Machine shops that mill and drill with ER32 collet chucks need a collet for their 16 mm tools. Most tool changes are at 16 mm. Now and then the same collet must hold an older or reground tool with a shank down to 15 mm, then go back to 16 mm work. The tool must run true, must not slip in a heavy cut, and must come free when the nut is undone. The collet works among chips and water-based coolant fed from outside. It is sold alone; the buyer already owns the chuck, nut and tools.

The outside follows the ER32 form of ISO 15488, because existing chucks and nuts must accept it.

| Item | Target or limit |
|---|---|
| Shanks | Plain, 16 mm h6 down to 15 mm, inserted 30 mm or more |
| Chuck socket | 32 mm at the mouth, 8° a side, at least 34 mm deep |
| Nut | M40 × 1.5, seat 30° a side, with an off-centre lip for pulling out |
| Standard envelope | 40 mm long, 33 mm largest diameter, 32 mm across at 12.7 mm behind the front face |
| Standard groove for the lip | Starts 5.5 mm behind the face, 3.6 mm wide, 29.2 mm root diameter |
| Nut tightening torque | Up to 136 N·m |
| Cutting torque held | 60 N·m on any shank in the range |
| Run-out | 0.02 mm or less, 50 mm in front of the face |
| After holding a 15 mm shank | Takes a 16 mm shank again with a push of 60 N or less |
| Speed | 15,000 rpm in a balanced chuck |
| Volume | 5,000 a year |
| Cost to make | About 25 dollars |

# The design

**What the chuck fixes and what it leaves open**

The standard settles the outside: a 30° nose for the nut, a groove for its lip and an 8° taper for the socket. I am free to choose how the sleeve closes, what it is made of and how it is made.

The chuck can only squeeze the collet, so the bore starts at the largest shank: 16 mm H7 for an h6 shank. It must then shrink by 1.0 mm on diameter, which takes π × 1.0 = 3.14 mm out of its circumference.

The nut sets the main load. With a nut factor of 0.2, 136 N·m on M40 gives 136 / (0.2 × 0.040) = 17,000 N of thrust on the nose.

**Closing 1 mm without bending the sleeve for good**

The simplest sleeve has one slit along its full length. That slit would have to be wider than 3.14 mm, which puts the sleeve out of balance. The ring would also bend too far. At the gauge plane the wall is 8 mm thick and its middle radius goes from 12 to 11.5 mm, so the surface strain is 4 × (1/11.5 − 1/12) = 1.4%. Hard spring steel yields near 0.6%.

Slots from the front only would bend more easily, but the tail would stay a closed ring at 16 mm. A 15 mm shank would be held at the mouth and loose at the back, which rules out good run-out.

So I cut slots from both ends in turn. Each segment is joined to one neighbour at the front and to the other at the tail, and the whole sleeve becomes one zigzag spring. Both ends close together and the bore stays parallel.

**Twelve slots, 1 mm wide**

At each end, only the slots open there can close. With four per end, each gives up 3.14 / 4 = 0.79 mm, and a 1 mm slot has only 0.21 mm left for twist and chips. With six per end, each gives up 0.52 mm and keeps 0.48 mm. I take six per end, 60° apart, with the rear set midway between the front set. The even spacing also keeps the collet in balance.

**Webs that let the long segments bend**

The webs joining the segments sit beside the bore. If they are slight, they do most of the bending and take a permanent set. I make them 2.9 mm high at the front and 3.4 mm at the tail, measured from the bore. The tail radius is only 12.2 mm, so the rear web fills most of the wall there.

A 50 mm saw plunged at mid-length, 4 mm past the bore surface, shapes the ends of the webs. At the bore its half-chord is √(25² − 21²) = 13.6 mm, so each web is 20 − 13.6 = 6.4 mm long. The saw's arc meets the bore at about 33°. About 27 mm of each segment is left free to bend between the webs. One plunge position serves both sets of slots.

**Grip from two cones**

With friction of 0.1 on the cones, the nose gives 17 / tan 35.7° = 24 kN of radial force and the taper gives 17 / tan 13.7° = 70 kN. Closing the spring uses up an estimated 3.5 kN, so about 90 kN reaches the shank.

The worst case for torque is the 15 mm shank: 0.15 × 90,000 × 0.0075 = 101 N·m. If oil brings friction down to 0.1, 67 N·m remains. A plain bore, with no flat or key to upset balance, isn't yet shown to be enough: at full speed 65 N·m is left, 8% over the need, on assumed friction.

The bore runs straight through. Its metal area is π × 16 × 40, less twelve slots 33.6 mm long and 1 mm wide, or about 1,600 mm². The mean pressure is 90,000 / 1,600 = 56 MPa with a shank along the full bore.

**Travel and release**

Closing by 0.5 mm a side moves the collet 0.5 / tan 8° = 3.6 mm into the socket. The nut rides a further 0.5 / tan 30° = 0.9 mm over the nose. That makes 4.4 mm, or three turns of the nut. The tail ends 30.9 mm inside the mouth, within the 34 mm available.

An 8° taper sticks once friction passes tan 8° = 0.14, so springing open cannot be relied on for release. The nut's lip pulls on the front wall of the groove, which stands 1.9 mm above the root. A short land at the full 33 mm clicks behind the lip. The rear shoulder has a 0.8 mm radius, which keeps it below 33 mm.

**Spring steel, hardened and tempered**

The webs bend whenever the collet closes, while the cones and bore rub under load. I choose 65Mn spring steel, hardened and tempered to 44–48 HRC. Soft steel would yield in the webs. A harder bearing steel would resist wear better, but these thin webs need toughness first. The groove roots have 0.5 mm radii against quench cracks.

**Sawn soft, ground hard**

At 5,000 a year, turning from 34 mm bar needs no special tooling for the blank. Moulding it from metal powder would need a tool, and the fits would still have to be ground.

The slots are the costly feature. Spark erosion would cut them cleanly in hard steel, but twelve slow cuts in each piece do not suit a 25-dollar aim. I saw them while the steel is soft and accept square slot floors, which raise stress more than round ones.

A fully slotted sleeve would splay in the quench and give way under the grinding wheel. The saw therefore leaves a thin tie in each slot's mouth, so both ends stay closed rings. The order is:

1. Turn the blank, leaving about 0.15 mm a side on the ground faces.
2. Saw the slots on an indexing arbor. Its waist is under 8 mm across to clear the saw.
3. Tumble to deburr, then harden and temper.
4. Grind the face, crest and both cones between centres, then the bore in a master socket, so that they share one axis.
5. Cut the ties with a thin wheel, then brush, wash and oil.

The groove is left unground because it only pulls. Plating would alter the fits, so the steel relies on an oil film that the user must renew.

**Fitting it to the chuck**

The collet is one piece with nothing bought in but bar. The user cleans the cones, tilts the collet onto the nut's lip and presses until it clicks. The nut is started on the chuck, the shank goes in at least 30 mm, and the nut is tightened.

**Check against the brief**

- **Shanks, 16 to 15 mm:** met. The slots keep 0.48 mm at the closing ends, less a little for twist under load, and the 40 mm bore accepts 30 mm of insertion.
- **Socket, nut, envelope and groove:** met. Length is 40 mm, largest diameter 33 mm, and the gauge diameter and groove are to the standard.
- **Nut torque, 136 N·m:** to be tested for web life. The 17 kN thrust is the design load. The stress at the square slot floors must be calculated first.
- **Cutting torque, 60 N·m:** to be tested. I calculate 67 to 101 N·m at 15 mm, depending on friction, and about 4% less at full speed. The grip at only 30 mm of insertion is still to be worked out.
- **Run-out, 0.02 mm:** to be tested on every piece with a gauge pin. The bore is specified within 0.015 mm of both cones, but opposite errors at its ends grow to 0.015 × (1 + 2 × 50/40) = 0.05 mm at 50 mm. That limit must be cut to 0.005 mm.
- **Return to 16 mm, 60 N:** likely missed as drawn. I expect the web tips to yield slightly on a 15 mm shank, leaving the bore near 15.9 mm and gripping with 0.1 × 3,500 = 350 N. Sliding takes up to 0.15 × 350 = 53 N, but if half the grip resists at the mouth, its 45° chamfer needs 175 × tan 53.5° = 236 N. The bore needs a lead-in of about 5° a side, which cuts this to 175 × tan 13.5° = 42 N.
- **Speed, 15,000 rpm:** to be tested. Spin takes about 0.12 kg × 0.012 m × 1,571² = 3.6 kN from the 90 kN grip.
- **Release:** to be tested. The lip has a wall to pull on, but the force that frees a stuck taper has to be worked out.
- **Chips and coolant:** to be tested. Coolant can wash off the oil film, so the oiling interval must be found.
- **Volume, 5,000 a year:** to be tested in a first batch. The process needs no dedicated forming tools, but its rate is not yet proven.
- **Cost:** not costed. Bar stock, soft sawing and an unground groove serve it.

The weak spots follow from the spring. Frequent work at 15 mm shortens web life, and a 15 mm collet is then the better choice. Tightening it empty or on a short shank can crack the webs. The open slots do not seal, so coolant through the tool would need a sealing disc in the nut.

design.py (build123d, millimetres) builds the pieces and their assembly, and ends with product, the parts list, where each made piece names the folder of its shop programs. Its other words: bodies: what moves as one, the first standing still; order: each copy with the way it comes from, and how far; part_of: the larger machine; yearly: how many are made in a year; spec: the ratings, loads, sizes and flows of such a product.

FILE: design.py
"""ER32 spring collet for shanks of 16 to 15 mm (ISO 15488 / DIN 6499 form B)."""
from math import cos, radians, sin, tan

from build123d import *


# ISO 15488 ER32: the taper seats in the chuck, the nose in the nut, the nut's lip in the groove
LENGTH = 40
MAJOR_D = 33  # over the nose's crest, which clicks behind the nut's lip
CREST_LAND = 0.3
NOSE_ANGLE = 30
NOSE_LENGTH = 5.5
GROOVE_WIDTH = 3.6
GROOVE_D = 29.2
TAPER_ANGLE = 8
GAUGE_D = 32
GAUGE_BEHIND_GROOVE = 7.2  # from the groove's front wall
BORE_D = 16  # H7, for a plain h6 shank, within 0.015 run-out to both cones; straight through
NUT_THRUST = 17000  # newtons, from 136 N m on the M40 x 1.5 nut

# Edges
CREST_FILLET = 0.1  # on the groove's side
SHOULDER_FILLET = 0.8
GROOVE_FILLET = 0.5
BORE_CHAMFER = 0.3
TAIL_CHAMFER = 0.3

# Slots are sawn from each end in turn; the webs that they leave make the sleeve one zigzag spring
SLOTS_PER_END = 6
SLOT_WIDTH = 1  # the floors are square from the saw, not rounded by a wheel
FRONT_WEB = 2.9  # height above the bore
REAR_WEB = 3.4  # height above the bore
# One plunge at mid-length gives both webs the same length and a steep end, so that the segments do the bending
SAW_D = 50
SAW_PAST_BORE = 4

# The axis is Z, with the front face at z = 0 and the tail at z = -LENGTH
BORE_R = BORE_D / 2
GROOVE_R = GROOVE_D / 2
CREST_Z = -NOSE_LENGTH + CREST_LAND
SHOULDER_Z = -NOSE_LENGTH - GROOVE_WIDTH
GAUGE_Z = -NOSE_LENGTH - GAUGE_BEHIND_GROOVE
SLOT_PITCH = 360 / SLOTS_PER_END
SAW_R = SAW_D / 2
PLUNGE_R = BORE_R - SAW_PAST_BORE + SAW_R
PLUNGE_Z = -LENGTH / 2

# A slot: the z of its open end, the z of its web's end, and the web's height
FRONT_SLOT = (0, -LENGTH, REAR_WEB)
REAR_SLOT = (-LENGTH, 0, FRONT_WEB)


def nose_r(z):
    """Radius of the nose cone at z."""
    return MAJOR_D / 2 - (z - CREST_Z) * tan(radians(NOSE_ANGLE))


def taper_r(z):
    """Radius of the body taper at z."""
    return GAUGE_D / 2 + (z - GAUGE_Z) * tan(radians(TAPER_ANGLE))


def slot(open_z, web_z, web):
    """The room of one slot, on the +X side of the axis."""
    with BuildPart() as cut:
        with BuildSketch(Plane.XZ):
            with BuildLine():
                Polyline(
                    (BORE_R - SAW_PAST_BORE, open_z),
                    (BORE_R - SAW_PAST_BORE, PLUNGE_Z),
                    (BORE_R + web, PLUNGE_Z),
                    (BORE_R + web, web_z),
                    (PLUNGE_R, web_z),
                    (PLUNGE_R, open_z),
                    close=True,
                )
            make_face()
            with Locations((PLUNGE_R, PLUNGE_Z)):
                Circle(SAW_R)
        extrude(amount=SLOT_WIDTH / 2, both=True)
    return cut.part


def make_collet():
    front_slot, rear_slot = slot(*FRONT_SLOT), slot(*REAR_SLOT)
    with BuildPart() as collet:
        with BuildSketch(Plane.XZ) as section:
            Polygon(
                (BORE_R, 0),
                (BORE_R, -LENGTH),
                (taper_r(-LENGTH), -LENGTH),
                (taper_r(SHOULDER_Z), SHOULDER_Z),
                (GROOVE_R, SHOULDER_Z),
                (GROOVE_R, -NOSE_LENGTH),
                (MAJOR_D / 2, -NOSE_LENGTH),
                (MAJOR_D / 2, CREST_Z),
                (nose_r(0), 0),
                align=None,
            )
            fillet(section.vertices().filter_by(lambda v: abs(v.X - GROOVE_R) < 0.01), GROOVE_FILLET)
            fillet(section.vertices().sort_by_distance((MAJOR_D / 2, SHOULDER_Z))[0], SHOULDER_FILLET)
            fillet(section.vertices().sort_by_distance((MAJOR_D / 2, -NOSE_LENGTH))[0], CREST_FILLET)
            chamfer(section.vertices().group_by(Axis.Y)[0].sort_by(Axis.X)[-1], TAIL_CHAMFER)
            chamfer(section.vertices().group_by(Axis.X)[0], BORE_CHAMFER)
        revolve(axis=Axis.Z)
        with PolarLocations(0, SLOTS_PER_END):
            add(front_slot, mode=Mode.SUBTRACT)
        with PolarLocations(0, SLOTS_PER_END, start_angle=SLOT_PITCH / 2):
            add(rear_slot, mode=Mode.SUBTRACT)
    return collet.part


TILT = radians(TAPER_ANGLE)
FACE_CENTRE = (0, 0, taper_r(0) * cos(TILT))
TAILWARD = (0, cos(TILT), -sin(TILT))

if __name__ == "__main__":
    collet = make_collet()
    assembly = Compound(children=[
        Location(FACE_CENTRE, (90 - TAPER_ANGLE, 0, 0)) * collet,  # Collet-1
    ])

product = {
    "name": "ER32 spring collet, 16 mm",
    "yearly": 5000,
    "part_of": "ER32 collet chuck",
    # The grade is 65Mn, as annealed bar; the unground groove stays dark from hardening
    "pieces": {"Collet": {"folder": "collet", "material": "spring steel", "finish": "ground steel"}},
    "bodies": {"collet": ["Collet-1"]},
    "order": [{"put": ["Collet-1"]}],
    "spec": {
        "mates": [["Collet-1", "ER32 collet"]],
        "size": [MAJOR_D, None, None],
        "grams": 120,
        # The nut bears on the nose cone, and the chuck and the shank carry it; none of them is drawn
        "loads": [{"on": "Collet-1", "newtons": NUT_THRUST, "way": TAILWARD}],
    },
}
